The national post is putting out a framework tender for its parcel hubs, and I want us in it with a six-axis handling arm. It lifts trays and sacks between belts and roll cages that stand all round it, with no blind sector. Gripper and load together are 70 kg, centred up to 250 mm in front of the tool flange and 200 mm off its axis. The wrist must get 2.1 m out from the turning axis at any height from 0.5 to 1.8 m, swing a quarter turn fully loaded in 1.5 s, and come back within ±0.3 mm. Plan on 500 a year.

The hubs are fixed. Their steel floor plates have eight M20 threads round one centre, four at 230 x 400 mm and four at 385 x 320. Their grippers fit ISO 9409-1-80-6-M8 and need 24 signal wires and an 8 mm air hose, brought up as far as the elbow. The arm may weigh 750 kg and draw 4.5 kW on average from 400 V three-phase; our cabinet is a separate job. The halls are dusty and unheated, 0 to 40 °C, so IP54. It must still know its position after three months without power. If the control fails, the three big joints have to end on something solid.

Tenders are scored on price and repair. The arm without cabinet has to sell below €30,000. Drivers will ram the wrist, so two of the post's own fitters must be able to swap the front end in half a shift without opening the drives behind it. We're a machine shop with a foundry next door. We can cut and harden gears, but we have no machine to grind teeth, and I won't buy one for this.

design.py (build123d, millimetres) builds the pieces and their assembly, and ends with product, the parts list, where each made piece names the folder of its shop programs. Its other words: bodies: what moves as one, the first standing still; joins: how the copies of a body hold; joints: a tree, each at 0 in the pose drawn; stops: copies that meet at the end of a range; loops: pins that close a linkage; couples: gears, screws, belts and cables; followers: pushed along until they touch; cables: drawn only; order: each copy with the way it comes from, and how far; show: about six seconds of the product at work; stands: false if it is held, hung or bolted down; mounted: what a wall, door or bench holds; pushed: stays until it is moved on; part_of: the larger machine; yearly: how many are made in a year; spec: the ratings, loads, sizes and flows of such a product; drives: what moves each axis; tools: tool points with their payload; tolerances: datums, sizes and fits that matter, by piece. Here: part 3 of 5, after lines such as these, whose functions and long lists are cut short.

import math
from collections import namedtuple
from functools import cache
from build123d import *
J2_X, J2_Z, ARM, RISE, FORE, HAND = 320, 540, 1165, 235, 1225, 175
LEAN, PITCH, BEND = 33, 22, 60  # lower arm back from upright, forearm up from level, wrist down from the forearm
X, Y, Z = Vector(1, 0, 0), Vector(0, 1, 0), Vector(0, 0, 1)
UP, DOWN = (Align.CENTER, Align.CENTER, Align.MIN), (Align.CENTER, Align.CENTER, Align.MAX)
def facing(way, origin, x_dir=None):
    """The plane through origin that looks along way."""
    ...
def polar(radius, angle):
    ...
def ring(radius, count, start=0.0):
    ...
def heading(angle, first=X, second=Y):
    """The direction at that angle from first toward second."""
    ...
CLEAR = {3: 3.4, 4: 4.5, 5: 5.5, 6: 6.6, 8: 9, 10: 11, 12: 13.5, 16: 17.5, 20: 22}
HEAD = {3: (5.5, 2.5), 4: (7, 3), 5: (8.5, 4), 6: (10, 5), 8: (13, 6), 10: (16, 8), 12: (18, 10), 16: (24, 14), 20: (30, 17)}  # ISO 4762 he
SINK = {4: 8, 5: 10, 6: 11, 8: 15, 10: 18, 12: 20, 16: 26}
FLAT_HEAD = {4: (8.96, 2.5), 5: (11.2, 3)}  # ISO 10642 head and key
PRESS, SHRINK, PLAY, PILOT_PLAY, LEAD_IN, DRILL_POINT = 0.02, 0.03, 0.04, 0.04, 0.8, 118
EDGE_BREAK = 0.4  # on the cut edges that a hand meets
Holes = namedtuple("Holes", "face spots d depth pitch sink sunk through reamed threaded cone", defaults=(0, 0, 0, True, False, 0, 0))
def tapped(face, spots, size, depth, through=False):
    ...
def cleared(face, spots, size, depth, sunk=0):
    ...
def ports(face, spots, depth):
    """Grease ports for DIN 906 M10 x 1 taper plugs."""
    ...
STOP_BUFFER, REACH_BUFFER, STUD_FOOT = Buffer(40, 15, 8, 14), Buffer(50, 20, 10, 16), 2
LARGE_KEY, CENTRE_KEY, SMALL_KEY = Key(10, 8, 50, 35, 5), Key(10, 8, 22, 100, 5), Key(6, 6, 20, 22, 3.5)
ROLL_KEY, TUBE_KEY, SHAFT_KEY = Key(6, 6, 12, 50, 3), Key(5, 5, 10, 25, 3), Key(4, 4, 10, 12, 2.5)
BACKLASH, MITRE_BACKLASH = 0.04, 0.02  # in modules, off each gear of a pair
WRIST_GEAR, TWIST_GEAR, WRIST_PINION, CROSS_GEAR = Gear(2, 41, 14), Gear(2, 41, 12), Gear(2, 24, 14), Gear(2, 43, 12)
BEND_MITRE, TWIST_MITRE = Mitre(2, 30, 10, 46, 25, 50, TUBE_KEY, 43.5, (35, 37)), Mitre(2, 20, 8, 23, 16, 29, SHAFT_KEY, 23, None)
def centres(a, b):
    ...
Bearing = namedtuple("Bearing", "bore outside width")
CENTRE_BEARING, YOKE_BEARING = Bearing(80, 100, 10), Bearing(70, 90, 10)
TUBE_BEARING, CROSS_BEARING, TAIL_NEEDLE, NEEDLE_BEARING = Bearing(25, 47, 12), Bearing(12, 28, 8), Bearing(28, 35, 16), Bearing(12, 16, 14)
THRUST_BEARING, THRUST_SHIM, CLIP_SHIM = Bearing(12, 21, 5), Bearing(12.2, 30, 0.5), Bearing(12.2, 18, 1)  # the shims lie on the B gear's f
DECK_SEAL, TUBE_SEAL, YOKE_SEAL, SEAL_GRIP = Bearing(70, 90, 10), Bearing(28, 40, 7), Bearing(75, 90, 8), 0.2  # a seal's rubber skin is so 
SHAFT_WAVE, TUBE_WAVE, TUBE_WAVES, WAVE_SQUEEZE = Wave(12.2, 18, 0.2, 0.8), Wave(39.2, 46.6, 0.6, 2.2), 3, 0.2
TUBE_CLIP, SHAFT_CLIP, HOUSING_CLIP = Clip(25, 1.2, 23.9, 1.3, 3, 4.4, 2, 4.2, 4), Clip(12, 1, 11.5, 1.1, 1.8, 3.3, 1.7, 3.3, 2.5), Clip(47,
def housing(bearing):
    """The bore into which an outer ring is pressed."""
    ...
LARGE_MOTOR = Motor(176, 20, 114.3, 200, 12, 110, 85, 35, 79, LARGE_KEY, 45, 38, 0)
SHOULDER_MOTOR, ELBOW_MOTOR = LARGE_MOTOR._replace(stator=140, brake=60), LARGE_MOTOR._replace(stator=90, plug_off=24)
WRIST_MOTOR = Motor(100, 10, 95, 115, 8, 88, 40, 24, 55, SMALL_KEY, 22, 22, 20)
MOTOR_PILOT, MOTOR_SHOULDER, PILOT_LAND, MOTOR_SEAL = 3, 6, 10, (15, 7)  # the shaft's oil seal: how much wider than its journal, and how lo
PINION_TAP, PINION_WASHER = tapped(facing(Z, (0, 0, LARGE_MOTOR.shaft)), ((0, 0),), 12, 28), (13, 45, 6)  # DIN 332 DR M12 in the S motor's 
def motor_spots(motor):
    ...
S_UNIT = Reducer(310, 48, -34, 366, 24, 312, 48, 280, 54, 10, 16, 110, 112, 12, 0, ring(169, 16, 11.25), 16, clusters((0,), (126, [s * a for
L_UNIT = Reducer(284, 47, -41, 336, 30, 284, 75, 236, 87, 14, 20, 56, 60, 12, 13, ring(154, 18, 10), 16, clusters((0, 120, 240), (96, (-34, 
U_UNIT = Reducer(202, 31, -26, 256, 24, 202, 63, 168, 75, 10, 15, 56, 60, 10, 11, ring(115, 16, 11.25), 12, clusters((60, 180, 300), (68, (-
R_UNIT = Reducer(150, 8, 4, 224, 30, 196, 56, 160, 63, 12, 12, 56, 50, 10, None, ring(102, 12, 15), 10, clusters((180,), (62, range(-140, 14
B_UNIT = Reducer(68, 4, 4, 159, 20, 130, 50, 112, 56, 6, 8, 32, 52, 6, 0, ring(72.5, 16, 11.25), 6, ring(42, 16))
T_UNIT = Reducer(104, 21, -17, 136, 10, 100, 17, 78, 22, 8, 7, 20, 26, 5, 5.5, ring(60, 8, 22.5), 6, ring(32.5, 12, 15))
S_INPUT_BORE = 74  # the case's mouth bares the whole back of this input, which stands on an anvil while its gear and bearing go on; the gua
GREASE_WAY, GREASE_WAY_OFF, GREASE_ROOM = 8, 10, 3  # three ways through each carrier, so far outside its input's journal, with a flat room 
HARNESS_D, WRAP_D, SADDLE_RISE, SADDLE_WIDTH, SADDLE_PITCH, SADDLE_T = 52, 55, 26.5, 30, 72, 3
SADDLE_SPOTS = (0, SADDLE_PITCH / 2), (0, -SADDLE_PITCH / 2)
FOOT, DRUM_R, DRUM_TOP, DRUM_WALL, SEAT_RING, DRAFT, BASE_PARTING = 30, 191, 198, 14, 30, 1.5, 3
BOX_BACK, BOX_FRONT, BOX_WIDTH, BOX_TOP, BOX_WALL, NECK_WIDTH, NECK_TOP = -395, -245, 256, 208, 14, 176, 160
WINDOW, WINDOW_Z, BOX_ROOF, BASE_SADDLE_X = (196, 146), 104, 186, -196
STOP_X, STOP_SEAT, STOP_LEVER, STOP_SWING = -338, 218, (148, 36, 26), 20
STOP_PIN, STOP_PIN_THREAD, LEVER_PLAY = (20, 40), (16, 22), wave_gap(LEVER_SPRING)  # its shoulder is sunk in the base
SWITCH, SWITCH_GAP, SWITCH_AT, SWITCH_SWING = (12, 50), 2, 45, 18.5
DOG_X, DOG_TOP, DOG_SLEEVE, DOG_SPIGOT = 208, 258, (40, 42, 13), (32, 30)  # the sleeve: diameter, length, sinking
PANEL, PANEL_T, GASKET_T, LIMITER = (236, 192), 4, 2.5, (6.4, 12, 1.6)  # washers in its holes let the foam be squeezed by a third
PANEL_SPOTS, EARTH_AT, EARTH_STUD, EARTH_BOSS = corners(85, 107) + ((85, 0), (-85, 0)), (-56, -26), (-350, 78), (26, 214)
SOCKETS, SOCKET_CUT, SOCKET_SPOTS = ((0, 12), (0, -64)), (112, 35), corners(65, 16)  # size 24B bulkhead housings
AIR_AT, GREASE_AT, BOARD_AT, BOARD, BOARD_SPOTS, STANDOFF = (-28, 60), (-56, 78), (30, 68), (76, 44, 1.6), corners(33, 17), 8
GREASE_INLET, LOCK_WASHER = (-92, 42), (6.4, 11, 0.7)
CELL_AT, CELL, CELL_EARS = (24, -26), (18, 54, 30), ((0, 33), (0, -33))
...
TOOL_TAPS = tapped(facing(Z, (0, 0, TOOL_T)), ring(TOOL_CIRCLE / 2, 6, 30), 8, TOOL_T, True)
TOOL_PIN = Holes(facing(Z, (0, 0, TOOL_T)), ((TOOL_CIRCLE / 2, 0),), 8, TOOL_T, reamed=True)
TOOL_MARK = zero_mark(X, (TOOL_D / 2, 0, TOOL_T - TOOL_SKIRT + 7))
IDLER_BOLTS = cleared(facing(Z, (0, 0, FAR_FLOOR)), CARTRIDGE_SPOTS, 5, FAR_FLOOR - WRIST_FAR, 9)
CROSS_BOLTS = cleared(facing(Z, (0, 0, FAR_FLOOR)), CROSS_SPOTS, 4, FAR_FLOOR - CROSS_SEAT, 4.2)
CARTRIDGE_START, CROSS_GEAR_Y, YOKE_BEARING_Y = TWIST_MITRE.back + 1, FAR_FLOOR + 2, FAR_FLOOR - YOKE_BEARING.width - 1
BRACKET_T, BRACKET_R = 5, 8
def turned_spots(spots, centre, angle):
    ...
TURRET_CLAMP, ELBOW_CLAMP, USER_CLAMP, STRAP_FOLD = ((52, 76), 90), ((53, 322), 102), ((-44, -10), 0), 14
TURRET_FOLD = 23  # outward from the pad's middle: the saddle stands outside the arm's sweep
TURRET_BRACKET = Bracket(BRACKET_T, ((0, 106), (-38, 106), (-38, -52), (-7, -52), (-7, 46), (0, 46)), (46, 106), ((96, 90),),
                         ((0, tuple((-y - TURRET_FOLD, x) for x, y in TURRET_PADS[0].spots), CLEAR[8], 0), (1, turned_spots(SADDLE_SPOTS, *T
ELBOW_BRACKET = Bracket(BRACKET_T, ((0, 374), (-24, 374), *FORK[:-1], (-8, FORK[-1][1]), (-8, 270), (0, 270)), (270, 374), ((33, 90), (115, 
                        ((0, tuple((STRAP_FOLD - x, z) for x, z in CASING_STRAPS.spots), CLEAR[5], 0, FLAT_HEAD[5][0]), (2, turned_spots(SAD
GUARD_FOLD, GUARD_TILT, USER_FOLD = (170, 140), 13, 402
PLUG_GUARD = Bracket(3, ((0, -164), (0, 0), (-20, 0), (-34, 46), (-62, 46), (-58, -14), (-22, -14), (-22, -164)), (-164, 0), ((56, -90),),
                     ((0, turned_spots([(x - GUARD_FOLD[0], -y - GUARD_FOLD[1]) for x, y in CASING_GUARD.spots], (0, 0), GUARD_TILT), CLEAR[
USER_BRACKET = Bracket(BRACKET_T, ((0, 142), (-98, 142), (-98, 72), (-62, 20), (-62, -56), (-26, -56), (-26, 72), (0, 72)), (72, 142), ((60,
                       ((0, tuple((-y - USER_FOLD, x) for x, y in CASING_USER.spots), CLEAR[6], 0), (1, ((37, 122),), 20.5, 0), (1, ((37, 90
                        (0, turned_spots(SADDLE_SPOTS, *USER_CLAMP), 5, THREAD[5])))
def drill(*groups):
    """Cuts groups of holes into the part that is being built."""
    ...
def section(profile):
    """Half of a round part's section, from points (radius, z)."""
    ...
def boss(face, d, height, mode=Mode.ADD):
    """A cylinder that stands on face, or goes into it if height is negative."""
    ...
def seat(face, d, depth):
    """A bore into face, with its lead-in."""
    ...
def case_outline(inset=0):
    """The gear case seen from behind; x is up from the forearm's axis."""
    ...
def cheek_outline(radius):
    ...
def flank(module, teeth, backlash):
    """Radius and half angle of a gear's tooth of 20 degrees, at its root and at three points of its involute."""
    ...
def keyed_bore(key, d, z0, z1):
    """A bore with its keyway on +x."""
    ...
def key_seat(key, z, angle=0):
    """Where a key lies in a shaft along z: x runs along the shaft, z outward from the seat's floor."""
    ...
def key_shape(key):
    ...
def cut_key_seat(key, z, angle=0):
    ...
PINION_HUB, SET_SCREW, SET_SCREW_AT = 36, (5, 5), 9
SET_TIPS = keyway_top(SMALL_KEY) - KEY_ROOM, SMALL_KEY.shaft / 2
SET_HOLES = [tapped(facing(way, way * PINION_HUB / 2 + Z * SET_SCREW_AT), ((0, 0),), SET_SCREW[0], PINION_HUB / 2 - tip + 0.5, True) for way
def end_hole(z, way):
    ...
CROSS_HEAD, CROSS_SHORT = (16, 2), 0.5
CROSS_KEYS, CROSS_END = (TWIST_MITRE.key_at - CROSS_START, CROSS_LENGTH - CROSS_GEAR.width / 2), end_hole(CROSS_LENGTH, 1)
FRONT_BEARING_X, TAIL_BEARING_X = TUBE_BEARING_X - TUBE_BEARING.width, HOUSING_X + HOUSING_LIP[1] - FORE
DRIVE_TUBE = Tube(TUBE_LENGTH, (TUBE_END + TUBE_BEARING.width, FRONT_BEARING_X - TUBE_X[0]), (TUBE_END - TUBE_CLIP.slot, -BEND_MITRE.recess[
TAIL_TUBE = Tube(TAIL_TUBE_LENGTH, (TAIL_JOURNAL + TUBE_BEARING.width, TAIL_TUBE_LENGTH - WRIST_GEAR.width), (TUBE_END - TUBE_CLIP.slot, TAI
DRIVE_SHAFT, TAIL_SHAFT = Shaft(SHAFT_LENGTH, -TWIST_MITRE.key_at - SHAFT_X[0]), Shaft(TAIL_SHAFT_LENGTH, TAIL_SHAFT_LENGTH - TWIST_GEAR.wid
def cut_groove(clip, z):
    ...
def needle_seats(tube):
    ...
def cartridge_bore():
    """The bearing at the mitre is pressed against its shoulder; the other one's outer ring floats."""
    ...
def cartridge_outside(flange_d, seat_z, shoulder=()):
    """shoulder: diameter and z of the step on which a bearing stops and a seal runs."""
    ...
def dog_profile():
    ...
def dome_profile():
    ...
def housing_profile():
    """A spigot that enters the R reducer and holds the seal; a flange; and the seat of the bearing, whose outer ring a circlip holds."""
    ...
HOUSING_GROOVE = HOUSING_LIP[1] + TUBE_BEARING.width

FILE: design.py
GUARD_Z, GUARD_SPIGOT = DRUM_TOP - S_UNIT.back, S_UNIT.mouth - PLAY
GUARD_BOLTS = cleared(facing(-Z, (0, 0, -GUARD_FLANGE[1])), GUARD_SPOTS, 6, GUARD_FLANGE[1])

TURNED = {
    "Guard tube": ([(GUARD_FLANGE[0] / 2, -GUARD_FLANGE[1]), (GUARD_FLANGE[0] / 2, 0), (GUARD_SPIGOT / 2, 0), (GUARD_SPIGOT / 2, 4 - LEAD_IN), (GUARD_SPIGOT / 2 - LEAD_IN, 4), (GUARD_D / 2 + 2, 4), (GUARD_D / 2, 6),
                    (GUARD_D / 2, GUARD_TOP - GUARD_Z - 4), (GUARD_D / 2 - 1.5, GUARD_TOP - GUARD_Z)],
                   [(GUARD_BORE / 2 + 2, -GUARD_FLANGE[1]), (GUARD_BORE / 2, 2 - GUARD_FLANGE[1]), (GUARD_BORE / 2, GUARD_TOP - GUARD_Z - 1), (GUARD_BORE / 2 + 1, GUARD_TOP - GUARD_Z)]),
    "Tail housing": housing_profile(),
    "Stop dog": dog_profile(),
    "Idler cartridge": (cartridge_outside(YOKE_BEARING.bore + PRESS, WRIST_FAR, (YOKE_SEAL.bore, YOKE_BEARING_Y)), cartridge_bore()),
    "Cross cartridge": (cartridge_outside(CROSS_FLANGE, CROSS_SEAT), cartridge_bore()),
    "Wrist dome": dome_profile(),
    "Tool flange": ([(TOOL_D / 2 - 1, TOOL_T - TOOL_SKIRT), (TOOL_D / 2, TOOL_T - TOOL_SKIRT + 1), (TOOL_D / 2, TOOL_T - TOOL_PILOT[1] - EDGE_BREAK), (TOOL_D / 2 - EDGE_BREAK, TOOL_T - TOOL_PILOT[1]),
                     (TOOL_PILOT[0] / 2, TOOL_T - TOOL_PILOT[1]), (TOOL_PILOT[0] / 2, TOOL_T - LEAD_IN), (TOOL_PILOT[0] / 2 - LEAD_IN, TOOL_T)],
                    [(T_UNIT.nose_d / 2 + 1, TOOL_T - TOOL_SKIRT), (T_UNIT.nose_d / 2 + 1, -4), (T_UNIT.out_d / 2 + 6, -4), (T_UNIT.out_d / 2 + 6, 0), (TOOL_RECESS / 2 + LEAD_IN, 0), (TOOL_RECESS / 2, LEAD_IN), (TOOL_RECESS / 2, TOOL_T - LEAD_IN), (TOOL_RECESS / 2 + LEAD_IN, TOOL_T)]),
}


def turned(name, *holes):
    outside, bore = TURNED[name]
    with BuildPart() as piece:
        revolve(section(outside + ([(0, outside[-1][1])] if bore[-1][0] == 0 else []) + bore[::-1]), Axis.Z)
        drill(*holes)
    return piece.part


def make_guard_tube():
    return turned("Guard tube", GUARD_BOLTS)


def make_tail_housing():
    with BuildPart() as piece:
        add(turned("Tail housing", HOUSING_BOLTS))
        boss(Plane.XY.offset(HOUSING_GROOVE), HOUSING_CLIP.groove, HOUSING_CLIP.slot, Mode.SUBTRACT)
    return piece.part


def make_stop_dog():
    return turned("Stop dog")


def make_idler_cartridge():
    return turned("Idler cartridge", IDLER_BOLTS)


def make_cross_cartridge():
    return turned("Cross cartridge", CROSS_BOLTS)


def make_wrist_dome():
    return turned("Wrist dome", DOME_INNER, DOME_OUTER, DOME_PORT)


def make_tool_flange():
    return turned("Tool flange", TOOL_BOLTS, TOOL_TAPS, TOOL_PIN, TOOL_MARK)


# ================================================================ milled pieces
WRIST_CENTRES = centres(WRIST_GEAR, WRIST_PINION)
MOTOR_SPOTS = tuple(polar(WRIST_CENTRES, angle) for angle, _ in WRIST_AXES.values())
PLATE_TOP = Plane.XY.offset(MOTOR_PLATE_T)
PLATE_MOTORS = tapped(PLATE_TOP, tuple(spot for at in MOTOR_SPOTS for spot in turned_spots(motor_spots(WRIST_MOTOR), at, 0)), 8, MOTOR_PLATE_T, True)
PLATE_HOLES = cleared(PLATE_TOP, PLATE_BOLTS, 8, MOTOR_PLATE_T, 9)
PLATE_PINS = Holes(PLATE_TOP, PLATE_DOWELS[:1], 6, MOTOR_PLATE_T, reamed=True)
PLATE_PILOTS = Holes(PLATE_TOP, MOTOR_SPOTS, WRIST_MOTOR.pilot, MOTOR_PILOT + 1)
PLATE_PASSAGES = Holes(PLATE_TOP, MOTOR_SPOTS, 56, MOTOR_PLATE_T)
PLATE_RELIEF = Holes(facing(-Z, (0, 0, 0)), ((0, 0),), 11, 5, through=False)
LEVER_BORE = Holes(Plane.XY.offset(STOP_LEVER[2]), ((0, 0),), STOP_PIN[0] + 0.1, STOP_LEVER[2])


def dowel_slot():
    """The second dowel only clocks the plate."""
    with BuildSketch(PLATE_TOP) as slot:
        with Locations(PLATE_DOWELS[1]):
            SlotOverall(PLATE_PINS.d + 2, PLATE_PINS.d + PLAY, rotation=90)
    return slot.sketch


def make_motor_plate():
    with BuildPart() as plate:
        extrude(case_outline(), MOTOR_PLATE_T)
        extrude(dowel_slot(), -MOTOR_PLATE_T, mode=Mode.SUBTRACT)
        drill(PLATE_PASSAGES, PLATE_PILOTS, PLATE_MOTORS, PLATE_HOLES, PLATE_PINS, PLATE_RELIEF)
        for spot in MOTOR_SPOTS:
            seat(PLATE_TOP.shift_origin((*spot, MOTOR_PLATE_T)), WRIST_MOTOR.pilot, 2)
    return plate.part


def lever_outline():
    length, width, _ = STOP_LEVER
    with BuildSketch() as outline:
        Circle(width * 0.75)
        with Locations(((length - width / 2) / 2, 0)):
            SlotCenterToCenter(length - width / 2, width)
        fillet(outline.vertices().filter_by(lambda v: 5 < v.X < width), 10)
    return outline.sketch


def make_stop_lever():
    with BuildPart() as lever:
        extrude(lever_outline(), STOP_LEVER[2])
        drill(LEVER_BORE)
    return lever.part


# ================================================================ sheet
def on_top(t):
    return Plane.XY.offset(t)


def flat(outline, t, *holes):
    with BuildPart() as sheet:
        extrude(outline, t)
        drill(*holes)
    return sheet.part


SOCKET_SCREWS = tuple(spot for at in SOCKETS for spot in turned_spots(SOCKET_SPOTS, at, 0))
BOARD_POSTS = turned_spots(BOARD_SPOTS, BOARD_AT, 0)
CELL_SPOTS = turned_spots(CELL_EARS, CELL_AT, 90)
PANEL_HOLES = [cleared(on_top(PANEL_T), PANEL_SPOTS, 6, PANEL_T), Holes(on_top(PANEL_T), (AIR_AT, GREASE_AT), 14.5, PANEL_T), cleared(on_top(PANEL_T), (EARTH_AT,), 6, PANEL_T),
               tapped(on_top(PANEL_T), SOCKET_SCREWS, 4, PANEL_T, True), tapped(on_top(PANEL_T), BOARD_POSTS + CELL_SPOTS, 3, PANEL_T, True)]
GASKET_HOLES = Holes(on_top(GASKET_T), PANEL_SPOTS, LIMITER[1] + 0.5, GASKET_T)
LUG_HOLES = cleared(on_top(LUG_COVER_T), TURRET_LUGS[0].spots, 8, LUG_COVER_T)
PLATE_SADDLE = turned_spots(SADDLE_SPOTS, (4, 0), 0)
HARNESS_HOLES = [cleared(on_top(PLATE_T), PLATE_SPOTS, 6, PLATE_T), tapped(on_top(PLATE_T), PLATE_SADDLE, 5, PLATE_T, True)]
COVER_HOLES = cleared(on_top(COVER_T), COVER_SPOTS, 4, COVER_T)
HEAD_HOLES = Holes(on_top(HEAD_COVER[1]), (HEAD_PORT,), 14, HEAD_COVER[1]), Holes(on_top(HEAD_COVER[1]), HEAD_COVER_SPOTS, CLEAR[4], HEAD_COVER[1], cone=FLAT_HEAD[4][0])


def panel_outline(cuts):
    with BuildSketch() as outline:
        RectangleRounded(*PANEL[::-1], 8)
        for at, size in cuts:
            with Locations(at):
                RectangleRounded(*size, 4, mode=Mode.SUBTRACT)
    return outline.sketch


def lug_outline():
    with BuildSketch() as outline:
        SlotOverall(LUG[1] - 2, LUG[0] - 2, rotation=90)
    return outline.sketch


def plate_outline():
    with BuildSketch() as outline:
        RectangleRounded(*PLATE, 8)
    return outline.sketch


def head_outline():
    with BuildSketch() as outline:
        Circle(HEAD_COVER[0] / 2)
    return outline.sketch


def make_head_cover():
    return flat(head_outline(), HEAD_COVER[1], *HEAD_HOLES)


def make_connector_plate():
    return flat(panel_outline([(at, SOCKET_CUT) for at in SOCKETS]), PANEL_T, *PANEL_HOLES)


def make_plate_gasket():
    return flat(panel_outline([((0, 0), WINDOW[::-1])]), GASKET_T, GASKET_HOLES)


@cache
def make_lug_cover():
    return flat(lug_outline(), LUG_COVER_T, LUG_HOLES)


@cache
def make_harness_plate():
    return flat(plate_outline(), PLATE_T, *HARNESS_HOLES)


def make_gear_cover():
    return flat(cheek_outline(FAR_R), COVER_T, COVER_HOLES)


def make_battery_board():
    with BuildPart() as board:
        Box(*BOARD, align=UP)
        drill(Holes(on_top(BOARD[2]), BOARD_SPOTS, 3.2, BOARD[2]))
    return board.part


def fold_axis(bracket, turn):
    return bracket.t + BRACKET_R if turn > 0 else -BRACKET_R


def leg_frames(bracket):
    """Where each leg of a bracket starts."""
    frames, end = [Location()], Location()
    for length, turn in bracket.legs:
        z = fold_axis(bracket, turn)
        frames.append(end * Pos(0, 0, z) * Rot(0, -turn, 0) * Pos(0, 0, -z))
        end = frames[-1] * Pos(length, 0, 0)
    return frames


def folded(bracket):
    (y0, y1), frames = bracket.span, leg_frames(bracket)
    with BuildPart() as sheet:
        with BuildSketch():
            Polygon(*bracket.outline, align=None)
        extrude(amount=bracket.t, dir=Z)
        for frame, (length, turn) in zip(frames[1:], bracket.legs):
            edge = frame * Face(Wire.make_polygon([(0, y0, 0), (0, y1, 0), (0, y1, bracket.t), (0, y0, bracket.t)]))
            revolve(edge, Axis((frame * Pos(0, 0, fold_axis(bracket, turn))).position, Y * turn), abs(turn))
            with Locations(frame * Pos(0, y0, 0)):
                Box(length, y1 - y0, bracket.t, align=Align.MIN)
        drill(*(bracket_holes(bracket, k) for k in range(len(bracket.holes))))
    return sheet.part


def bracket_holes(bracket, k):
    leg, spots, d, pitch, *cone = bracket.holes[k]
    face = leg_frames(bracket)[leg] * (Rot(0, 180, 0) if cone else Pos(0, 0, bracket.t))
    return Holes(Plane(face), tuple((-x, y) for x, y in spots) if cone else spots, d, bracket.t, pitch, cone=sum(cone))


@cache
def make_turret_bracket():
    return folded(TURRET_BRACKET)


def make_elbow_bracket():
    return folded(ELBOW_BRACKET)


def make_plug_guard():
    return folded(PLUG_GUARD)


def make_user_bracket():
    return folded(USER_BRACKET)


# ================================================================ bought parts, to their catalogue sizes
def sleeve_of(bore, outside, length):
    with BuildPart() as tube:
        revolve(section([(bore / 2, 0), (outside / 2, 0), (outside / 2, length), (bore / 2, length)]), Axis.Z)
    return tube.part


def socket_head(head, key, height, shank):
    """shank: (diameter, length) from the head down."""
    with BuildPart() as screw:
        Cylinder(head / 2, height, align=UP)
        chamfer(screw.edges().sort_by(Axis.Z)[-1], height / 10)
        z = 0
        for d, length in shank:
            boss(Plane.XY.offset(z), d, -length)
            z -= length
        with BuildSketch(Plane.XY.offset(height)):
            RegularPolygon(key / 2, 6, major_radius=False)
        extrude(amount=-0.55 * height, mode=Mode.SUBTRACT)
    return screw.part


@cache
def make_cap_screw(size, length):
    return socket_head(*HEAD[size], size, [(size, length)])


@cache
def make_flat_screw(size, length):
    head, key = FLAT_HEAD[size]
    with BuildPart() as screw:
        revolve(section([(0, 0), (head / 2, 0), (size / 2, (size - head) / 2), (size / 2, -length), (0, -length)]), Axis.Z)
        with BuildSketch():
            RegularPolygon(key / 2, 6, major_radius=False)
        extrude(amount=-0.38 * size, mode=Mode.SUBTRACT)
    return screw.part


@cache
def make_set_screw(size, length):
    with BuildPart() as screw:
        Cylinder(size / 2, length, align=DOWN)
        chamfer(screw.edges().sort_by(Axis.Z)[0], size / 10)
        with BuildSketch():
            RegularPolygon(size / 4, 6, major_radius=False)
        extrude(amount=-0.4 * size, mode=Mode.SUBTRACT)
    return screw.part


def make_stop_pin():
    return socket_head(30, 10, 14, [STOP_PIN, STOP_PIN_THREAD])


@cache
def make_grease_plug():
    with BuildPart() as plug:
        Cylinder(5, 8, align=DOWN)
        with BuildSketch():
            RegularPolygon(2.5, 6, major_radius=False)
        extrude(amount=-4, mode=Mode.SUBTRACT)
    return plug.part


@cache
def make_dowel():
    with BuildPart() as pin:
        Cylinder(3, 20, align=UP)
        chamfer(pin.edges().filter_by(GeomType.CIRCLE), 0.6)
    return pin.part


@cache
def make_key(key):
    return key_shape(key)


@cache
def make_washer(bore, outside, thickness):
    return sleeve_of(bore, outside, thickness)


def race_line(bearing):
    return bearing.bore + 0.32 * (bearing.outside - bearing.bore)


@cache
def make_inner_ring(bearing):
    return sleeve_of(bearing.bore, race_line(bearing), bearing.width)


@cache
def make_outer_ring(bearing):
    r, w = race_line(bearing) / 2 + PLAY, bearing.width
    lip = bearing.outside / 2 - 0.16 * (bearing.outside - bearing.bore)
    with BuildPart() as outer:
        revolve(section([(r, 0.3), (lip, 0.3), (lip, 0), (bearing.outside / 2, 0), (bearing.outside / 2, w), (lip, w), (lip, w - 0.3), (r, w - 0.3)]), Axis.Z)
    return outer.part


@cache
def make_thrust_ring(on_shaft):
    bore, outside, width = THRUST_BEARING
    return sleeve_of(bore + (PLAY if on_shaft else 0.2), outside, (width - PLAY) / 2)


@cache
def make_wave_washer(wave):
    """Three waves."""
    rims = [Edge.make_spline([Vector(*polar(d / 2, a), (wave.height - wave.t) * (1 + polar(1, 3 * a)[0]) / 2) for a in range(0, 360, 10)], periodic=True) for d in wave[:2]]
    with BuildPart() as washer:
        extrude(Face.make_surface_from_curves(*rims), wave.t, dir=Z)
    return washer.part


def make_disc_spring(spring):
    inner, outer = spring.bore / 2, spring.outside / 2
    with BuildPart() as disc:
        revolve(section([(outer, 0), (outer, spring.t), (inner, spring.height), (inner, spring.height - spring.t)]), Axis.Z)
    return disc.part


@cache
def make_circlip(clip):
    """As it sits in its groove; it thins toward its lugs, which look to -y."""
    r, out, across = clip.groove / 2, 1 if clip.groove < clip.d else -1, clip.gap / 2 + clip.hole
    with BuildPart() as clip_ring:
        with BuildSketch():
            if out < 0:
                Circle(r)
            with Locations((0, 0.2 * out * clip.back)):
                Circle(r + 0.8 * out * clip.back, mode=Mode.ADD if out > 0 else Mode.SUBTRACT)
            with Locations((0, -r - out * clip.lug if out < 0 else -0.6 * r)):
                Rectangle(clip.gap + 4 * clip.hole, r, align=(Align.CENTER, Align.MAX))
            Circle(max(r, r + out * clip.lug), mode=Mode.INTERSECT)
            if out > 0:
                Circle(r, mode=Mode.SUBTRACT)
            Rectangle(clip.gap, 2 * r, align=(Align.CENTER, Align.MAX), mode=Mode.SUBTRACT)
            with Locations(*((s * across, -math.sqrt((r + out * clip.lug / 2) ** 2 - across ** 2)) for s in (1, -1))):
                Circle(clip.hole / 2, mode=Mode.SUBTRACT)
        extrude(amount=clip.t)
    return clip_ring.part


def make_overrun_switch():
    """A threaded barrel with its sensing face at z = 0."""
    with BuildPart() as switch:
        Cylinder(SWITCH[0] / 2, SWITCH[1], align=DOWN)
        chamfer(switch.edges().filter_by(GeomType.CIRCLE), 0.5)
    return switch.part


def lip_seal(bore, outside, width):
    """Its lip is drawn as free, a little inside the shaft."""
    r, h = bore / 2, (outside - bore) / 2
    with BuildPart() as seal:
        revolve(section([(r + 0.2 * h, 0), (r + h, 0), (r + h, width), (r + 0.72 * h, width), (r + 0.72 * h, 0.3 * width), (r + 0.35 * h, 0.3 * width), (r + 0.35 * h, 0.95 * width), (r - 0.16 * h, 0.72 * width), (r + 0.2 * h, 0.3 * width)]), Axis.Z)
    return seal.part


def make_end_cap():
    r = WRIST_BORE / 2 + 2 * PRESS
    with BuildPart() as cap:
        revolve(section([(0, 0), (r, 0), (r, -2.5), (r - 3, -2.5), (r - 3, -2), (0, -2)]), Axis.Z)
    return cap.part


@cache
def make_mitre(mitre):
    """A ground straight mitre gear: the apex at the origin, the hub toward +z, a tooth and the keyway on +x."""
    cone, m, q = mitre.module * mitre.teeth / 2 * math.sqrt(2), mitre.module, math.sqrt(0.5)
    points = []
    for k in range(mitre.teeth):
        side = [(math.tan(math.pi / 4 + math.atan((r - cone) / cone)), math.degrees(a) / q * 0.96) for r, a in flank(m, mitre.teeth / q, MITRE_BACKLASH)]
        points += [polar(t, k * 360 / mitre.teeth + s * a) for s, rows in ((-1, side), (1, side[::-1])) for t, a in rows]
    at = lambda length, rise: ((length + rise * length / cone) * q, (length - rise * length / cone) * q)
    toe, heel = cone - mitre.face, at(cone, -2.2 * m)
    with BuildPart() as gear:
        for z in (8, heel[1] + 1):
            with BuildSketch(Plane.XY.offset(z)):
                Polygon(*((x * z, y * z) for x, y in points), align=None)
        loft(ruled=True)
        front = at(toe, -1.6 * m)
        revolve(section([(0, mitre.front), (front[0], mitre.front), at(toe, 1.5 * m), at(cone, 1.5 * m), heel, (0, heel[1])]), Axis.Z, mode=Mode.INTERSECT)
        boss(Plane.XY.offset(heel[1] - 1), mitre.hub, mitre.back - heel[1] + 1)
        keyed_bore(mitre.key, mitre.key.shaft - PRESS, 0, mitre.back)
        if mitre.recess:
            boss(Plane.XY, *mitre.recess, Mode.SUBTRACT)
    return gear.part


def plug_frame(motor, power):
    """A motor's sockets look to +x: z points out of the socket, x the way in which the lead leaves."""
    z = -motor.stator + motor.plug if power else -motor.stator - motor.brake / 2
    return facing(X, (motor.square * 0.5 + 4 if power else motor.square * 0.44 + 8, motor.plug_off * (1 if power else 0.7), z), -Z if power and motor is ELBOW_MOTOR else Y)


def plug_d(motor, power):
    return motor.plug if power else 16


def motor_socket(motor, power):
    boss(plug_frame(motor, power), plug_d(motor, power), -18)
    boss(plug_frame(motor, power), plug_d(motor, power) - 4, 8)


def rotor_room(motor):
    return motor.square * 0.27, motor.key.shaft / 2 + 2.5


def motor_seal(motor):
    journal = 2 * rotor_room(motor)[1]
    return Bearing(journal, journal + MOTOR_SEAL[0], MOTOR_SEAL[1])


@cache
def make_motor_seal(motor):
    return lip_seal(*motor_seal(motor))


@cache
def make_motor_stator(motor):
    core, journal = rotor_room(motor)
    with BuildPart() as stator:
        with BuildSketch() as flange:
            Rectangle(motor.square, motor.square)
            chamfer(flange.vertices(), motor.square / 18)
        extrude(amount=-motor.flange)
        with BuildSketch() as frame:
            RegularPolygon(motor.square / 2 - 0.5, 8, major_radius=False, rotation=22.5)
            fillet(frame.vertices(), motor.square / 12)
        extrude(amount=-motor.stator)
        with BuildSketch(Plane.XY.offset(-motor.flange - 6)):
            with PolarLocations(motor.square / 2, 3, 90, 270), GridLocations(0, motor.square / 10, 1, 3):
                Rectangle(5, motor.square / 25)  # the grooves between its ribs
        extrude(amount=motor.flange + 12 - motor.stator, mode=Mode.SUBTRACT)
        boss(Plane.XY, motor.pilot - PILOT_PLAY, MOTOR_PILOT)
        motor_socket(motor, True)
        drill(cleared(facing(-Z, (0, 0, -motor.flange)), motor_spots(motor), motor.screw, motor.flange))
        boss(Plane.XY.offset(-motor.flange + 0.1), 2 * core + 1, 2 * motor.flange - motor.stator - 0.2, Mode.SUBTRACT)
        boss(Plane.XY.offset(MOTOR_PILOT), 2 * journal + PLAY, -motor.stator - MOTOR_PILOT, Mode.SUBTRACT)
        boss(Plane.XY.offset(MOTOR_PILOT), motor_seal(motor).outside, -motor_seal(motor).width, Mode.SUBTRACT)
    return stator.part


@cache
def make_motor_rotor(motor):
    core, journal = rotor_room(motor)
    shaft, tail, back = motor.key.shaft / 2, -motor.stator - motor.brake - 6, motor.flange - motor.stator
    with BuildPart() as rotor:
        revolve(section([(0, tail), (journal, tail), (journal, back), (core, back), (core, -motor.flange), (journal, -motor.flange), (journal, MOTOR_SHOULDER), (shaft, MOTOR_SHOULDER),
                         (shaft, motor.shaft - 1), (shaft - 1, motor.shaft), (0, motor.shaft)]), Axis.Z)
        boss(Plane.XY.offset(-motor.stator - motor.brake * 0.4), motor.square * 0.6, -5)  # brake disc
        cut_key_seat(motor.key, motor.key_at)
        if motor is LARGE_MOTOR:
            drill(PINION_TAP)
    return rotor.part


@cache
def make_motor_brake(motor):
    face = Plane.XY.offset(-motor.stator)
    with BuildPart() as brake:
        with BuildSketch(face) as frame:
            RegularPolygon(motor.square * 0.45, 8, major_radius=False, rotation=22.5)
            fillet(frame.vertices(), motor.square / 10)
        extrude(amount=-motor.brake)
        chamfer(brake.faces().sort_by(Axis.Z)[0].edges(), motor.square / 40)
        with Locations(face.offset(-motor.brake / 4)), PolarLocations(motor.square * 0.42, 4, 45):
            Cylinder(motor.square / 20, motor.brake, align=DOWN, mode=Mode.SUBTRACT)
            Cylinder(motor.square / 36, motor.square / 28, align=DOWN)  # the heads of its tie screws
        motor_socket(motor, False)
        boss(face, 2 * rotor_room(motor)[1] + 1, -motor.brake, Mode.SUBTRACT)
        boss(face.offset(0.5 - motor.brake * 0.4), motor.square * 0.6 + 2, -6, Mode.SUBTRACT)
    return brake.part


@cache
def make_motor_encoder(motor):
    face = Plane.XY.offset(-motor.stator - motor.brake)
    with BuildPart() as encoder:
        with Locations(face):
            Cone(motor.square * 0.27, motor.square * 0.31, motor.encoder, align=DOWN)
        fillet(encoder.edges().sort_by(Axis.Z)[0], motor.encoder / 4)
        boss(face, 2 * rotor_room(motor)[1] + 1, -7, Mode.SUBTRACT)
    return encoder.part


def plug_outlet(d):
    return Vector(d + 2, 0, d / 2 + 11)


@cache
def make_motor_plug(d):
    """A keyed angle plug with its coupling nut."""
    with BuildPart() as plug:
        Cylinder(d / 2 + 1, 12, align=UP)
        Cylinder(d / 2 - 1, d + 10, align=UP)
        fillet(plug.edges().sort_by(Axis.Z)[-1], d / 6)
        boss(facing(X, (0, 0, plug_outlet(d).Z)), d - 7, plug_outlet(d).X)
        Cylinder(d / 2 - 2, 8, align=UP, mode=Mode.SUBTRACT)
    return plug.part


def stack(unit):
    """Inside a reducer: where the rear main bearing, the disc pack, the front main bearing and the seal start."""
    seal = unit.nose - min(unit.bearing, 8)
    return unit.floor + 1, unit.floor + 1 + unit.bearing, seal - unit.bearing, seal


def case_holes(unit):
    if unit.sunk is None:
        return tapped(facing(-Z, (0, 0, 0)), unit.spots, unit.screw, unit.flange - 4)
    return cleared(on_top(unit.flange), unit.spots, unit.screw, unit.flange, unit.sunk)


def output_holes(unit):
    return tapped(on_top(unit.out), unit.out_spots, unit.out_screw, round(unit.out_screw * 2.4))


GUARD_TAPS = tapped(facing(-Z, (0, 0, -S_UNIT.back)), GUARD_SPOTS, 6, 12)
GREASE_TAP = tapped(GUARD_TAPS.face, ((GREASE_INLET[0], -GREASE_INLET[1]),), 10, S_UNIT.back + S_UNIT.floor, True)._replace(pitch=1)
HOUSING_TAPS = tapped(facing(-Z, (0, 0, -R_UNIT.back)), HOUSING_BOLTS.spots, 5, 10)
# Old grease leaves R between its main bearings, through the rim of its case, and T through the middle of its output.
R_OUTLET_Z, T_SPIGOT = 22, 5
R_OUTLET = ports(facing(Y, (0, R_UNIT.flange_d / 2, R_OUTLET_Z)), ((0, 0),), (R_UNIT.flange_d - R_UNIT.out_d) / 2)
T_OUTLET = ports(on_top(T_UNIT.out + T_SPIGOT), ((0, 0),), 16)
CASE_TAPS = {S_UNIT: [GUARD_TAPS, GREASE_TAP], R_UNIT: [HOUSING_TAPS, R_OUTLET]}
O_RING = 2.5


def make_reducer_case(unit):
    pilot, inner, nose, c = (unit.pilot - PILOT_PLAY) / 2, unit.out_d / 2 + unit.race, unit.nose_d / 2, LEAD_IN
    with BuildPart() as case:
        revolve(section([(unit.mouth / 2, -unit.back), (pilot - c, -unit.back), (pilot, c - unit.back), (pilot, 0), (unit.flange_d / 2, 0), (unit.flange_d / 2, unit.flange - 1), (unit.flange_d / 2 - 1, unit.flange),
                         (nose, unit.flange), (nose, unit.nose), (inner, unit.nose), (inner, unit.floor + 1), (inner - 2, unit.floor + 1), (inner - 2, unit.floor), (unit.mouth / 2, unit.floor)]), Axis.Z)
        if unit.back > 10:
            revolve(section([(pilot - 2, -8), (pilot + 1, -8), (pilot + 1, -4.6), (pilot - 2, -4.6)]), Axis.Z, mode=Mode.SUBTRACT)
        drill(case_holes(unit), *CASE_TAPS.get(unit, []))
    return case.part


def make_reducer_o_ring(unit):
    with BuildPart() as o_ring:
        with BuildSketch(Plane.XZ):
            with Locations(((unit.pilot - PILOT_PLAY) / 2 - 2 + O_RING / 2 - 0.25, -6.3)):
                Circle(O_RING / 2)
        revolve(axis=Axis.Z)
    return o_ring.part


@cache
def make_main_bearing(unit):
    return sleeve_of(unit.out_d + PLAY, unit.out_d + 2 * unit.race, unit.bearing)


def make_reducer_seal(unit):
    return lip_seal(unit.out_d, unit.out_d + 2 * unit.race, unit.nose - stack(unit)[3])


def input_collar(unit):
    return unit.floor + 8, unit.floor + 14


def make_reducer_output(unit):
    rear, pack, front, _ = stack(unit)
    r, discs, bore, (z0, z1) = (unit.out_d - PILOT_PLAY) / 2, unit.out_d / 2 + unit.race - 1, unit.journal / 2 + PLAY, input_collar(unit)
    blind = unit.out if unit in (S_UNIT, R_UNIT) else INPUTS[unit][-1][1] + 1
    with BuildPart() as output:
        revolve(section([(0, rear), (r, rear), (r, pack + 0.1), (discs, pack + 0.1), (discs, front - 0.1), (r, front - 0.1), (r, unit.out - LEAD_IN), (r - LEAD_IN, unit.out), (0, unit.out)]), Axis.Z)
        if unit is T_UNIT:
            boss(on_top(unit.out), TOOL_RECESS - PLAY, T_SPIGOT)
        revolve(section([(0, rear), (bore, rear), (bore, z0 - 0.1), (bore + 4, z0 - 0.1), (bore + 4, z1 + 0.1), (bore, z1 + 0.1), (bore, blind), (0, blind)]), Axis.Z, mode=Mode.SUBTRACT)
        ways, hollow = unit.journal / 2 + GREASE_WAY_OFF, blind == unit.out
        for z in (rear,) if hollow else (rear, blind):
            boss(on_top(z), 2 * ways + GREASE_WAY + 2, GREASE_ROOM, Mode.SUBTRACT)
        drill(output_holes(unit), Holes(on_top(blind), ring(ways, 3), GREASE_WAY, blind - rear))
        if unit is R_UNIT:
            drill(*(Holes(facing(heading(a), heading(a) * discs + Z * R_OUTLET_Z, Z), ((0, 0),), GREASE_WAY - 2, discs - ways) for a in (0, 120, 240)))
            with Locations((0, 0, R_OUTLET_Z - GREASE_WAY / 2)):
                add(sleeve_of(2 * discs - GREASE_WAY, 2 * discs + 2, GREASE_WAY), mode=Mode.SUBTRACT)
        elif not hollow:
            drill(T_OUTLET if unit is T_UNIT else Holes(on_top(unit.out), ((0, 0),), GREASE_WAY, unit.out - blind))
    return output.part


S_GEAR_SEAT, R_GEAR_SEAT = CENTRE_GEAR_Z - DRUM_TOP, ROLL_SEAT - GEAR_X["R"] - WRIST_GEAR.width
L_SHAFT, U_SHAFT = SHOULDER_Y + MOTOR_SHOULDER, ELBOW_Y - U_MOTOR_Y + MOTOR_SHOULDER
B_APEX, T_APEX = BEND_SEAT, CROSS_X - NOSE_X
# Each input shaft as (diameter, z of its end); the first row gives its start.
INPUTS = {
    S_UNIT: ((0, S_UNIT.floor + 2), (110, S_GEAR_SEAT), (100, S_GEAR_SEAT + 25), (84, S_GEAR_SEAT + 27), (80, S_GEAR_SEAT + 37)),
    L_UNIT: ((0, L_SHAFT), (56, 40)),
    U_UNIT: ((0, U_SHAFT), (56, 40)),
    R_UNIT: ((0, R_UNIT.floor + 1), (56, R_GEAR_SEAT), (50, R_GEAR_SEAT + WRIST_GEAR.width)),
    B_UNIT: ((0, B_APEX + BEND_MITRE.recess[1] - TUBE_CLIP.land), (TUBE_JOURNAL, B_APEX + BEND_MITRE.back), (32, 40)),
    T_UNIT: ((0, T_APEX + CROSS_START), (12, T_APEX + TWIST_MITRE.back), (20, 10)),
}
INPUT_KEYS = {S_UNIT: (CENTRE_KEY, S_GEAR_SEAT + 12.5), R_UNIT: (ROLL_KEY, R_GEAR_SEAT + 7), B_UNIT: (TUBE_KEY, B_APEX + BEND_MITRE.key_at), T_UNIT: (SHAFT_KEY, T_APEX + TWIST_MITRE.key_at)}
T_INPUT_END = end_hole(INPUTS[T_UNIT][0][1], -1)

def make_reducer_input(unit):
    rows, (z0, z1) = INPUTS[unit], input_collar(unit)
    start, end = rows[0][1], rows[-1][1]
    with BuildPart() as shaft:
        for (_, low), (d, high) in zip(rows, rows[1:]):
            boss(on_top(low), d, high - low)
        boss(on_top(z0), unit.journal + 7, z1 - z0)
        if unit in INPUT_KEYS:
            cut_key_seat(*INPUT_KEYS[unit])
        else:
            keyed_bore(LARGE_KEY, LARGE_KEY.shaft + PLAY, start, start + LARGE_MOTOR.shaft)
        if unit in (S_UNIT, R_UNIT):
            boss(on_top(start), R_INPUT_BORE if unit is R_UNIT else S_INPUT_BORE, end - start, Mode.SUBTRACT)
        if unit is R_UNIT:
            boss(on_top(end), TAIL_NEEDLE.outside + 1, GEAR_X["R"] - TAIL_NEEDLE_X, Mode.SUBTRACT)
            boss(on_top(ROLL_SEAT - TAIL_NEEDLE_X), housing(TAIL_NEEDLE), -TAIL_NEEDLE.width, Mode.SUBTRACT)
        if unit is B_UNIT:
            cut_groove(TUBE_CLIP, B_APEX + BEND_MITRE.recess[1] - TUBE_CLIP.slot)
        if unit is T_UNIT:
            drill(T_INPUT_END)
    return shaft.part


def buffer_layer(height, hole):
    with BuildPart() as layer:
        with BuildSketch():
            RectangleRounded(*BUFFER[:2], 6)
        extrude(amount=height)
        drill(Holes(on_top(height), TURRET_BUFFER.spots, hole, height))
    return layer.part


def make_shoulder_buffer():
    return buffer_layer(BUFFER[2] - BUFFER_FOOT, SINK[8])


def make_shoulder_buffer_foot():
    return buffer_layer(BUFFER_FOOT, CLEAR[8])


@cache
def make_buffer(buffer):
    with BuildPart() as pad:
        boss(on_top(STUD_FOOT), buffer.d, buffer.height - STUD_FOOT)
        fillet(pad.edges().sort_by(Axis.Z)[-1], 2)
    return pad.part


@cache
def make_buffer_foot(buffer):
    with BuildPart() as foot:
        boss(Plane.XY, buffer.d, STUD_FOOT)
        boss(Plane.XY, buffer.stud, -buffer.length)
    return foot.part


@cache
def make_saddle():
    """A two-hole pipe saddle: the harness runs along x."""
    r, foot = SADDLE_RISE, SADDLE_PITCH / 2 + 8
    with BuildPart() as saddle:
        with BuildSketch(Plane.YZ):
            for radius, mode in ((r + SADDLE_T, Mode.ADD), (r, Mode.SUBTRACT)):
                if mode == Mode.SUBTRACT:
                    Rectangle(2 * foot, SADDLE_T, align=(Align.CENTER, Align.MIN))
                Rectangle(2 * radius, SADDLE_RISE, align=(Align.CENTER, Align.MIN), mode=mode)
                with Locations((0, SADDLE_RISE)):
                    Circle(radius, mode=mode)
        extrude(amount=SADDLE_WIDTH / 2, both=True)
        split(bisect_by=Plane.XY)
        drill(cleared(on_top(SADDLE_T), SADDLE_SPOTS, 5, SADDLE_T))
    return saddle.part


@cache
def make_bulkhead_socket():
    """A size 24B bulkhead housing with its insert, and two locking levers that straddle its ends."""
    insert = SOCKET_CUT[0] - 8, SOCKET_CUT[1] - 2
    with BuildPart() as housing:
        with BuildSketch():
            RectangleRounded(140, 43, 4)
        extrude(amount=4)
        with BuildSketch():
            RectangleRounded(119, 40, 5)
        extrude(amount=27)
        with BuildSketch(on_top(27)):
            RectangleRounded(*insert, 3)
        extrude(amount=-12, mode=Mode.SUBTRACT)
        with Locations((0, 0, 15)), GridLocations(10, 16, 9, 2):
            Cylinder(1.3, 9, align=UP)
        Box(*insert, 20, align=DOWN)
        with BuildSketch(on_top(12)):
            with GridLocations(92, 0, 2, 1):
                RectangleRounded(30, 57, 5)
            Rectangle(*insert, mode=Mode.SUBTRACT)
        extrude(amount=14)
        drill(cleared(on_top(4), SOCKET_SPOTS, 4, 4))
    return housing.part


SHANK, UNION_SHANK, AIR_BORE, TERMINAL_T, TERMINAL_END = 16, 8, 6, 1, (18, 0, 3.5)


def bulkhead(d, across, length, bore=0, shank=SHANK):
    """A round fitting with a hexagon and a threaded shank."""
    with BuildPart() as fitting:
        with BuildSketch():
            RegularPolygon(across / 2, 6, major_radius=False)
        extrude(amount=5)
        Cylinder(d / 2, length, align=UP)
        Cylinder(d / 2, shank, align=DOWN)
        boss(on_top(length), d * 0.58, -10, Mode.SUBTRACT)
        if bore:
            boss(on_top(length), bore, -length - shank, Mode.SUBTRACT)
    return fitting.part


@cache
def make_ring_terminal():
    with BuildPart() as terminal:
        with BuildSketch():
            Circle(6)
            Rectangle(TERMINAL_END[0], 5, align=(Align.MIN, Align.CENTER))
            Circle(3.2, mode=Mode.SUBTRACT)
        extrude(amount=TERMINAL_T)
        boss(facing(X, TERMINAL_END), 6, -8)
    return terminal.part


def make_panel_nut(d, across, height=4):
    with BuildPart() as nut:
        with BuildSketch():
            RegularPolygon(across / 2, 6, major_radius=False)
            Circle(d / 2, mode=Mode.SUBTRACT)
        extrude(amount=height)
    return nut.part


@cache
def make_standoff():
    with BuildPart() as post:
        with BuildSketch():
            RegularPolygon(2.75, 6, major_radius=False)
        extrude(amount=STANDOFF)
        Cylinder(1.5, PANEL_T, align=DOWN)
        boss(on_top(STANDOFF), 3, -6, Mode.SUBTRACT)
    return post.part


def make_battery_pack():
    with BuildPart() as pack:
        with BuildSketch():
            RectangleRounded(CELL[2], CELL[1], 6)
        extrude(amount=CELL[0])
        with BuildSketch():
            SlotCenterToCenter(2 * CELL_EARS[0][1], 10, rotation=90)
        extrude(amount=3)
        drill(cleared(on_top(3), CELL_EARS, 3, 3))
    return pack.part


# ================================================================ where the pieces stand
def at(face):
    return Location(face)


def heads(frame, holes, lift=0):
    """The seats of the screws or plugs in a group of holes."""
    return [frame * at(holes.face) * Pos(x, y, lift - holes.sunk) for x, y in holes.spots]


def meshed(gear, pinion, toward, turned=0):
    """The turn of a pinion that stands toward that angle from its gear."""
    return toward + 180 + (180 + (toward - turned) * gear.teeth) / pinion.teeth


FLOOR, FLIP = Location(), Rot(180, 0, 0)
SHOULDER = Pos(J2_X, 0, J2_Z) * Rot(0, -90 - LEAN, 0)
ELBOW = SHOULDER * Pos(ARM, 0, 0) * Rot(0, 90 + LEAN - PITCH, 0)
FOREARM = ELBOW * Pos(FORE, 0, RISE)
WRIST = FOREARM * Rot(0, BEND, 0)
LOWER_ARM, DOME = SHOULDER * Rot(90, 0, 0), WRIST * Rot(90, 0, 0)
SLEEVE_AT = ELBOW * at(facing(X, (ROLL_SEAT, 0, RISE)))
GUARD_AT, LEVER_AT, DOG_AT = Pos(0, 0, GUARD_Z), Pos(STOP_X, 0, STOP_SEAT), Pos(DOG_X, 0, DOG_TOP) * FLIP
PANEL_AT = at(BASE_PANEL.face) * Pos(0, 0, LIMITER[2])
MOTOR_PLATE, COVER_AT = ELBOW * at(CASING_PLATE.face), WRIST * at(YOKE_COVER.face)

UNITS = {"S": S_UNIT, "L": L_UNIT, "U": U_UNIT, "R": R_UNIT, "B": B_UNIT, "T": T_UNIT}
CASE = {"S": at(BASE_SEAT.face), "L": at(TURRET_CASE.face), "U": ELBOW * at(CASING_CASE.face), "R": ELBOW * at(facing(-X, (ROLL_SEAT, 0, RISE))),
        "B": FOREARM * at(FOREARM_CASE.face), "T": WRIST * at(YOKE_CASE.face)}
OUTPUT = {**CASE, "L": LOWER_ARM * Pos(0, 0, -SHOULDER_Y), "U": LOWER_ARM * Pos(ARM, 0, -ELBOW_Y), "B": WRIST * at(FOREARM_CASE.face)}
TOOL_AT = OUTPUT["T"] * Pos(0, 0, T_UNIT.out)

MOTORS = {"S": LARGE_MOTOR, "L": SHOULDER_MOTOR, "U": ELBOW_MOTOR, "R": WRIST_MOTOR, "B": WRIST_MOTOR, "T": WRIST_MOTOR}
WRIST_SEATS = {axis: MOTOR_PLATE * Pos(*spot, MOTOR_PLATE_T) for axis, spot in zip(WRIST_AXES, MOTOR_SPOTS)}
STATOR = {"S": at(facing(-Z, TURRET_S_MOTOR.face.origin, Y)), "L": at(facing(-Y, TURRET_L_MOTOR.face.origin, -X)), "U": ELBOW * at(facing(-Y, CASING_U_MOTOR.face.origin)),
          **{axis: WRIST_SEATS[axis] * Rot(0, 0, plugs) * FLIP for axis, (_, plugs) in WRIST_AXES.items()}}
ROTOR = {"S": at(facing(-Z, TURRET_S_MOTOR.face.origin)), "L": CASE["L"] * Pos(0, 0, SHOULDER_Y), "U": STATOR["U"],
         **{axis: WRIST_SEATS[axis] * Rot(0, 0, meshed(WRIST_GEAR, WRIST_PINION, angle)) * FLIP for axis, (angle, _) in WRIST_AXES.items()}}
PINION = {axis: ROTOR[axis] * Pos(0, 0, MOTOR_SHOULDER) for axis in "SRBT"}
PINION_END = ROTOR["S"] * Pos(0, 0, S_MOTOR_Z - S_PINION_Z)
SET_SEATS = {axis: [heads(PINION[axis], holes, tip + SET_SCREW[1] - PINION_HUB / 2)[0] for holes, tip in zip(SET_HOLES, SET_TIPS)] for axis in WRIST_AXES}
PLUG = {(axis, power): STATOR[axis] * at(plug_frame(MOTORS[axis], power)) for axis in MOTORS for power in (True, False)}

HALF_TOOTH = 180 / TWIST_MITRE.teeth
CROSS_TURN = meshed(CROSS_GEAR, CROSS_GEAR, 0, HALF_TOOTH - BEND)
CARTRIDGES = FOREARM * at(facing(Y, (0, 0, 0))), WRIST * at(facing(Y, (CROSS_X, 0, 0)))
CROSSES = CARTRIDGES[0] * Rot(0, 0, HALF_TOOTH), CARTRIDGES[1] * Rot(0, 0, CROSS_TURN)
INPUT = {**CASE, "T": CASE["T"] * Rot(0, 0, HALF_TOOTH - CROSS_TURN)}
CROSS_RACES = [place * Pos(0, 0, y) for place in CARTRIDGES for y in (CARTRIDGE_START, FAR_FLOOR - CROSS_BEARING.width)]


def along_forearm(x, way=X):
    return FOREARM * at(facing(way, (x, 0, 0)))


def needle_places(frame, tube):
    return [frame * at(holes.face) * Pos(0, 0, -depth - NEEDLE_BEARING.width) for holes, depths in zip(needle_seats(tube), tube.needles) for depth in depths]


def waves(seat, wave, count=1):
    return [seat * Pos(0, 0, k * wave.t - WAVE_SQUEEZE / 2) for k in range(count)]


TUBE_AT, SHAFT_AT, TAIL_TUBE_AT, TAIL_SHAFT_AT = along_forearm(TUBE_X[0]), along_forearm(SHAFT_X[0]), along_forearm(TAIL_TUBE_X[1], -X), along_forearm(TAIL_SHAFT_X[1], -X)
TUBE_COUPLING_AT, SHAFT_COUPLING_AT = (along_forearm((tail[1] + drive[0] - size[1]) / 2) for tail, drive, size in ((TAIL_TUBE_X, TUBE_X, TUBE_COUPLING), (TAIL_SHAFT_X, SHAFT_X, SHAFT_COUPLING)))
R_GEAR_AT, B_GEAR_AT, T_GEAR_AT, HOUSING_AT = along_forearm(GEAR_X["R"] - FORE), along_forearm(TAIL_TUBE_X[0]), along_forearm(TAIL_SHAFT_X[0]), along_forearm(HOUSING_X - FORE)
TUBE_RACES = along_forearm(ROOT_BEARING_X), along_forearm(FRONT_BEARING_X), along_forearm(TAIL_BEARING_X)
TUBE_SEALS = HOUSING_AT * FLIP, along_forearm(FRONT_SHOULDER_X - 1 - TUBE_SEAL.width)
CENTRE_RACE, YOKE_RACE = Pos(0, 0, CENTRE_BEARING_Z), CARTRIDGES[0] * Pos(0, 0, YOKE_BEARING_Y)
NEEDLES = needle_places(TUBE_AT, DRIVE_TUBE) + needle_places(TAIL_TUBE_AT, TAIL_TUBE)
END_WASHER = 5.3, 15, 1.2
SHAFT_ENDS = [T_GEAR_AT * FLIP, *(place * Pos(0, 0, CROSS_START + CROSS_SHORT) * at(CROSS_END.face) for place in CROSSES), along_forearm(SHAFT_X[1]), INPUT["T"] * at(T_INPUT_END.face)]
THRUST_RACES = along_forearm(TAIL_TUBE_X[0] - THRUST_SHIM.width, -X), along_forearm(TAIL_TUBE_X[1]), along_forearm(TUBE_X[0], -X), along_forearm(TUBE_X[1])
SHAFT_WAVES = [waves(race * Pos(0, 0, THRUST_BEARING.width), SHAFT_WAVE)[0] for race in THRUST_RACES[::2]]
ROOT_WAVES = waves(TUBE_RACES[0] * Pos(0, 0, TUBE_BEARING.width), TUBE_WAVE, TUBE_WAVES)
BEND_MITRES = along_forearm(0, -X), INPUT["B"] * Pos(0, 0, B_APEX)
TWIST_MITRES = along_forearm(0, -X), *CROSSES, INPUT["T"] * Pos(0, 0, T_APEX)
TUBE_CLIPS = [TUBE_RACES[0] * FLIP, *(place * Pos(0, 0, BEND_MITRE.recess[1]) * FLIP for place in BEND_MITRES), TUBE_RACES[2] * Pos(0, 0, TUBE_BEARING.width), TAIL_TUBE_AT * Pos(0, 0, TUBE_END) * FLIP]
SHAFT_CLIPS = [place * Pos(0, 0, SHAFT_END) * FLIP for place in (TAIL_SHAFT_AT, SHAFT_AT)]
TUBE_KEY_SEATS = [*(place * at(key_seat(TUBE_KEY, tube.key_at)) for place, tube in ((TAIL_TUBE_AT, TAIL_TUBE), (TUBE_AT, DRIVE_TUBE))), INPUT["B"] * at(key_seat(*INPUT_KEYS[B_UNIT]))]
SHAFT_KEY_SEATS = [*(place * at(key_seat(SHAFT_KEY, shaft.key_at)) for place, shaft in ((TAIL_SHAFT_AT, TAIL_SHAFT), (SHAFT_AT, DRIVE_SHAFT))),
                   *(place * at(key_seat(SHAFT_KEY, CROSS_START + z)) for place in CROSSES for z in CROSS_KEYS), INPUT["T"] * at(key_seat(*INPUT_KEYS[T_UNIT]))]
MOTOR_KEY = {axis: ROTOR[axis] * at(key_seat(motor.key, motor.key_at)) for axis, motor in MOTORS.items()}

TURRET_BRACKETS = [at(pad.face) * Pos(0, -TURRET_FOLD) * Rot(0, 0, -90) for pad in TURRET_PADS]
ELBOW_BRACKET_AT = ELBOW * at(facing(Y, (STRAP_FOLD, STRAP_Y - BRACKET_T, 0), -X))
PLUG_GUARD_AT = ELBOW * at(facing(-Y, CASING_GUARD.face.origin + Vector(GUARD_FOLD[0], PLUG_GUARD.t, GUARD_FOLD[1]))) * Rot(0, 0, -GUARD_TILT)
USER_BRACKET_AT = ELBOW * at(facing(Y, CASING_USER.face.origin + Z * USER_FOLD, Z))
USER_SOCKET_AT, AIR_OUTLET_AT = (heads(USER_BRACKET_AT, bracket_holes(USER_BRACKET, k), -USER_BRACKET.t)[0] * FLIP for k in (1, 2))
HARNESS_PLATES = [LOWER_ARM * at(holes.face) for holes in ARM_PLATES]
SADDLES = [Pos(BASE_SADDLE_X, 0, BOX_WALL),
           *(bracket * leg_frames(TURRET_BRACKET)[1] * Pos(*TURRET_CLAMP[0]) * Rot(0, 0, TURRET_CLAMP[1]) * FLIP for bracket in TURRET_BRACKETS[::-1]),
           *(plate * Pos(4, 0, PLATE_T) for plate in HARNESS_PLATES),
           ELBOW_BRACKET_AT * leg_frames(ELBOW_BRACKET)[2] * Pos(*ELBOW_CLAMP[0]) * Rot(0, 0, ELBOW_CLAMP[1]) * FLIP,
           USER_BRACKET_AT * Pos(*USER_CLAMP[0], BRACKET_T) * Rot(0, 0, USER_CLAMP[1] + 180)]
SADDLE_BODIES = "base", "turret", "turret", "lower arm", "lower arm", "elbow", "elbow"
SOCKET_SEATS = [PANEL_AT * Pos(*spot, PANEL_T) for spot in SOCKETS]
AIR_SEAT, GREASE_SEAT = heads(PANEL_AT, PANEL_HOLES[1])
UNION_SEAT = heads(CASE["S"], GREASE_TAP)[0]
EARTH_HEAD = heads(FLOOR, BASE_EARTH)[0]
EARTH_FACES = PANEL_AT * Pos(*EARTH_AT) * FLIP, Pos(*EARTH_STUD, BOX_ROOF) * Rot(0, 0, -90) * FLIP
EARTH_SEATS = [face * Pos(0, 0, LOCK_WASHER[2]) for face in EARTH_FACES]
CELL_SEAT, BOARD_SEAT = PANEL_AT * Pos(*CELL_AT) * Rot(0, 0, 90) * FLIP, PANEL_AT * Pos(*BOARD_AT, -STANDOFF) * FLIP
HEAD_COVER_AT, BUFFER_SEAT = LOWER_ARM * at(HEAD_FLOOR), at(TURRET_BUFFER.face)
STOP_BUFFERS = [*(at(holes.face) for holes in BASE_BUFFERS), *(LOWER_ARM * at(holes.face) for holes in ARM_ELBOW_BUFFERS)]
REACH_SEAT = LOWER_ARM * at(ARM_REACH_BUFFER.face)
POSTS = [BOARD_SEAT * Pos(x, y, -STANDOFF) for x, y in BOARD_SPOTS]
DOWELS = heads(ELBOW, CASING_DOWELS, -10)
SWITCHES = heads(FLOOR, BASE_SWITCHES, STOP_SEAT - SWITCH_GAP - BOX_TOP)
PORTS = {"turret": heads(FLOOR, TURRET_S_PORT) + heads(FLOOR, TURRET_L_PORTS) + heads(FLOOR, TURRET_PEDESTAL_PORT), "lower arm": [heads(LOWER_ARM, port)[0] for port in ARM_PORTS],
         "elbow": heads(ELBOW, CASING_U_PORT) + heads(ELBOW, CASING_R_PORTS) + heads(ELBOW, CASING_R_DRAIN), "forearm": [heads(FOREARM, port)[0] for port in FOREARM_PORTS] + heads(CASE["R"], R_OUTLET),
         "wrist": [heads(WRIST, port)[0] for port in YOKE_PORTS] + heads(DOME, DOME_PORT), "flange": heads(OUTPUT["T"], T_OUTLET)}


def motor_heads(axis):
    motor = MOTORS[axis]
    return [STATOR[axis] * Pos(x, y, -motor.flange) * FLIP for x, y in motor_spots(motor)]


def saddle_heads(*saddles):
    return [saddle * Pos(x, y, SADDLE_T) for saddle in saddles for x, y in SADDLE_SPOTS]


BLUE, BLACK, DARK, ZINC, YELLOW, SLEEVING = "#0a7cf0 paint", "black paint", "blackened steel", "zinc steel", "#a08224 paint", "#c9c7c8 plastic"
Screws = namedtuple("Screws", "body size length finish seats flat", defaults=(False,))
SCREWS = {
    "S case screw": Screws("base", 12, 45, BLUE, heads(CASE["S"], case_holes(S_UNIT))),
    "Guard screw": Screws("base", 6, 16, DARK, heads(GUARD_AT, GUARD_BOLTS)),
    "Panel screw with thread lock": Screws("base", 6, 16, ZINC, heads(PANEL_AT, PANEL_HOLES[0])),
    "Socket screw": Screws("base", 4, 8, ZINC, heads(PANEL_AT, PANEL_HOLES[3], 4)),
    "Earth screw": Screws("base", 6, 16, ZINC, heads(PANEL_AT, PANEL_HOLES[2])),
    "Base earth screw": Screws("base", 6, 40, ZINC, [EARTH_HEAD * Pos(0, 0, LOCK_WASHER[2])]),
    "Base saddle screw with thread lock": Screws("base", 5, 12, ZINC, saddle_heads(SADDLES[0])),
    "Board screw": Screws("base", 3, 6, ZINC, [post * Pos(0, 0, STANDOFF + BOARD[2]) for post in POSTS]),
    "Battery screw": Screws("base", 3, 6, ZINC, [CELL_SEAT * Pos(x, y, 3) for x, y in CELL_EARS]),
    "Pinion screw with thread lock": Screws("S rotor", PINION_TAP.d, 70, DARK, [PINION_END * Pos(0, 0, PINION_WASHER[2])]),
    "Turret screw": Screws("turret", 16, 100, BLUE, heads(FLOOR, TURRET_BOLTS)),
    "S motor screw": Screws("turret", 12, 40, ZINC, motor_heads("S")),
    "L motor screw": Screws("turret", 12, 40, ZINC, motor_heads("L")),
    "L case screw": Screws("turret", 12, 45, BLUE, heads(CASE["L"], case_holes(L_UNIT))),
    "Buffer screw": Screws("turret", 8, 20, DARK, heads(FLOOR, TURRET_BUFFER, BUFFER_FOOT)),
    "Dog screw": Screws("turret", 12, 80, DARK, [DOG_AT * Pos(0, 0, DOG_SLEEVE[1] - DOG_SLEEVE[2])]),
    "Near lug screw with thread lock": Screws("turret", 8, 16, DARK, [seat for lug in TURRET_LUGS[:2] for seat in heads(FLOOR, lug, LUG_COVER_T)]),
    "Far lug screw with thread lock": Screws("turret", 8, 16, DARK, [seat for lug in TURRET_LUGS[2:] for seat in heads(FLOOR, lug, LUG_COVER_T)]),
    "Turret bracket screw with thread lock": Screws("turret", 8, 16, ZINC, [seat for pad in TURRET_PADS for seat in heads(FLOOR, pad, BRACKET_T)]),
    "Far saddle screw with thread lock": Screws("turret", 5, 8, ZINC, saddle_heads(SADDLES[1])),
    "Turret saddle screw with thread lock": Screws("turret", 5, 8, ZINC, saddle_heads(SADDLES[2])),
    "Arm foot screw": Screws("lower arm", 16, 50, "#10459a paint", heads(LOWER_ARM, ARM_FOOT)),
    "Arm head screw": Screws("lower arm", 12, 40, BLUE, heads(LOWER_ARM, ARM_HEAD)),
    "Head cover screw with thread lock": Screws("lower arm", 4, 10, BLUE, heads(HEAD_COVER_AT, HEAD_HOLES[1]), True),
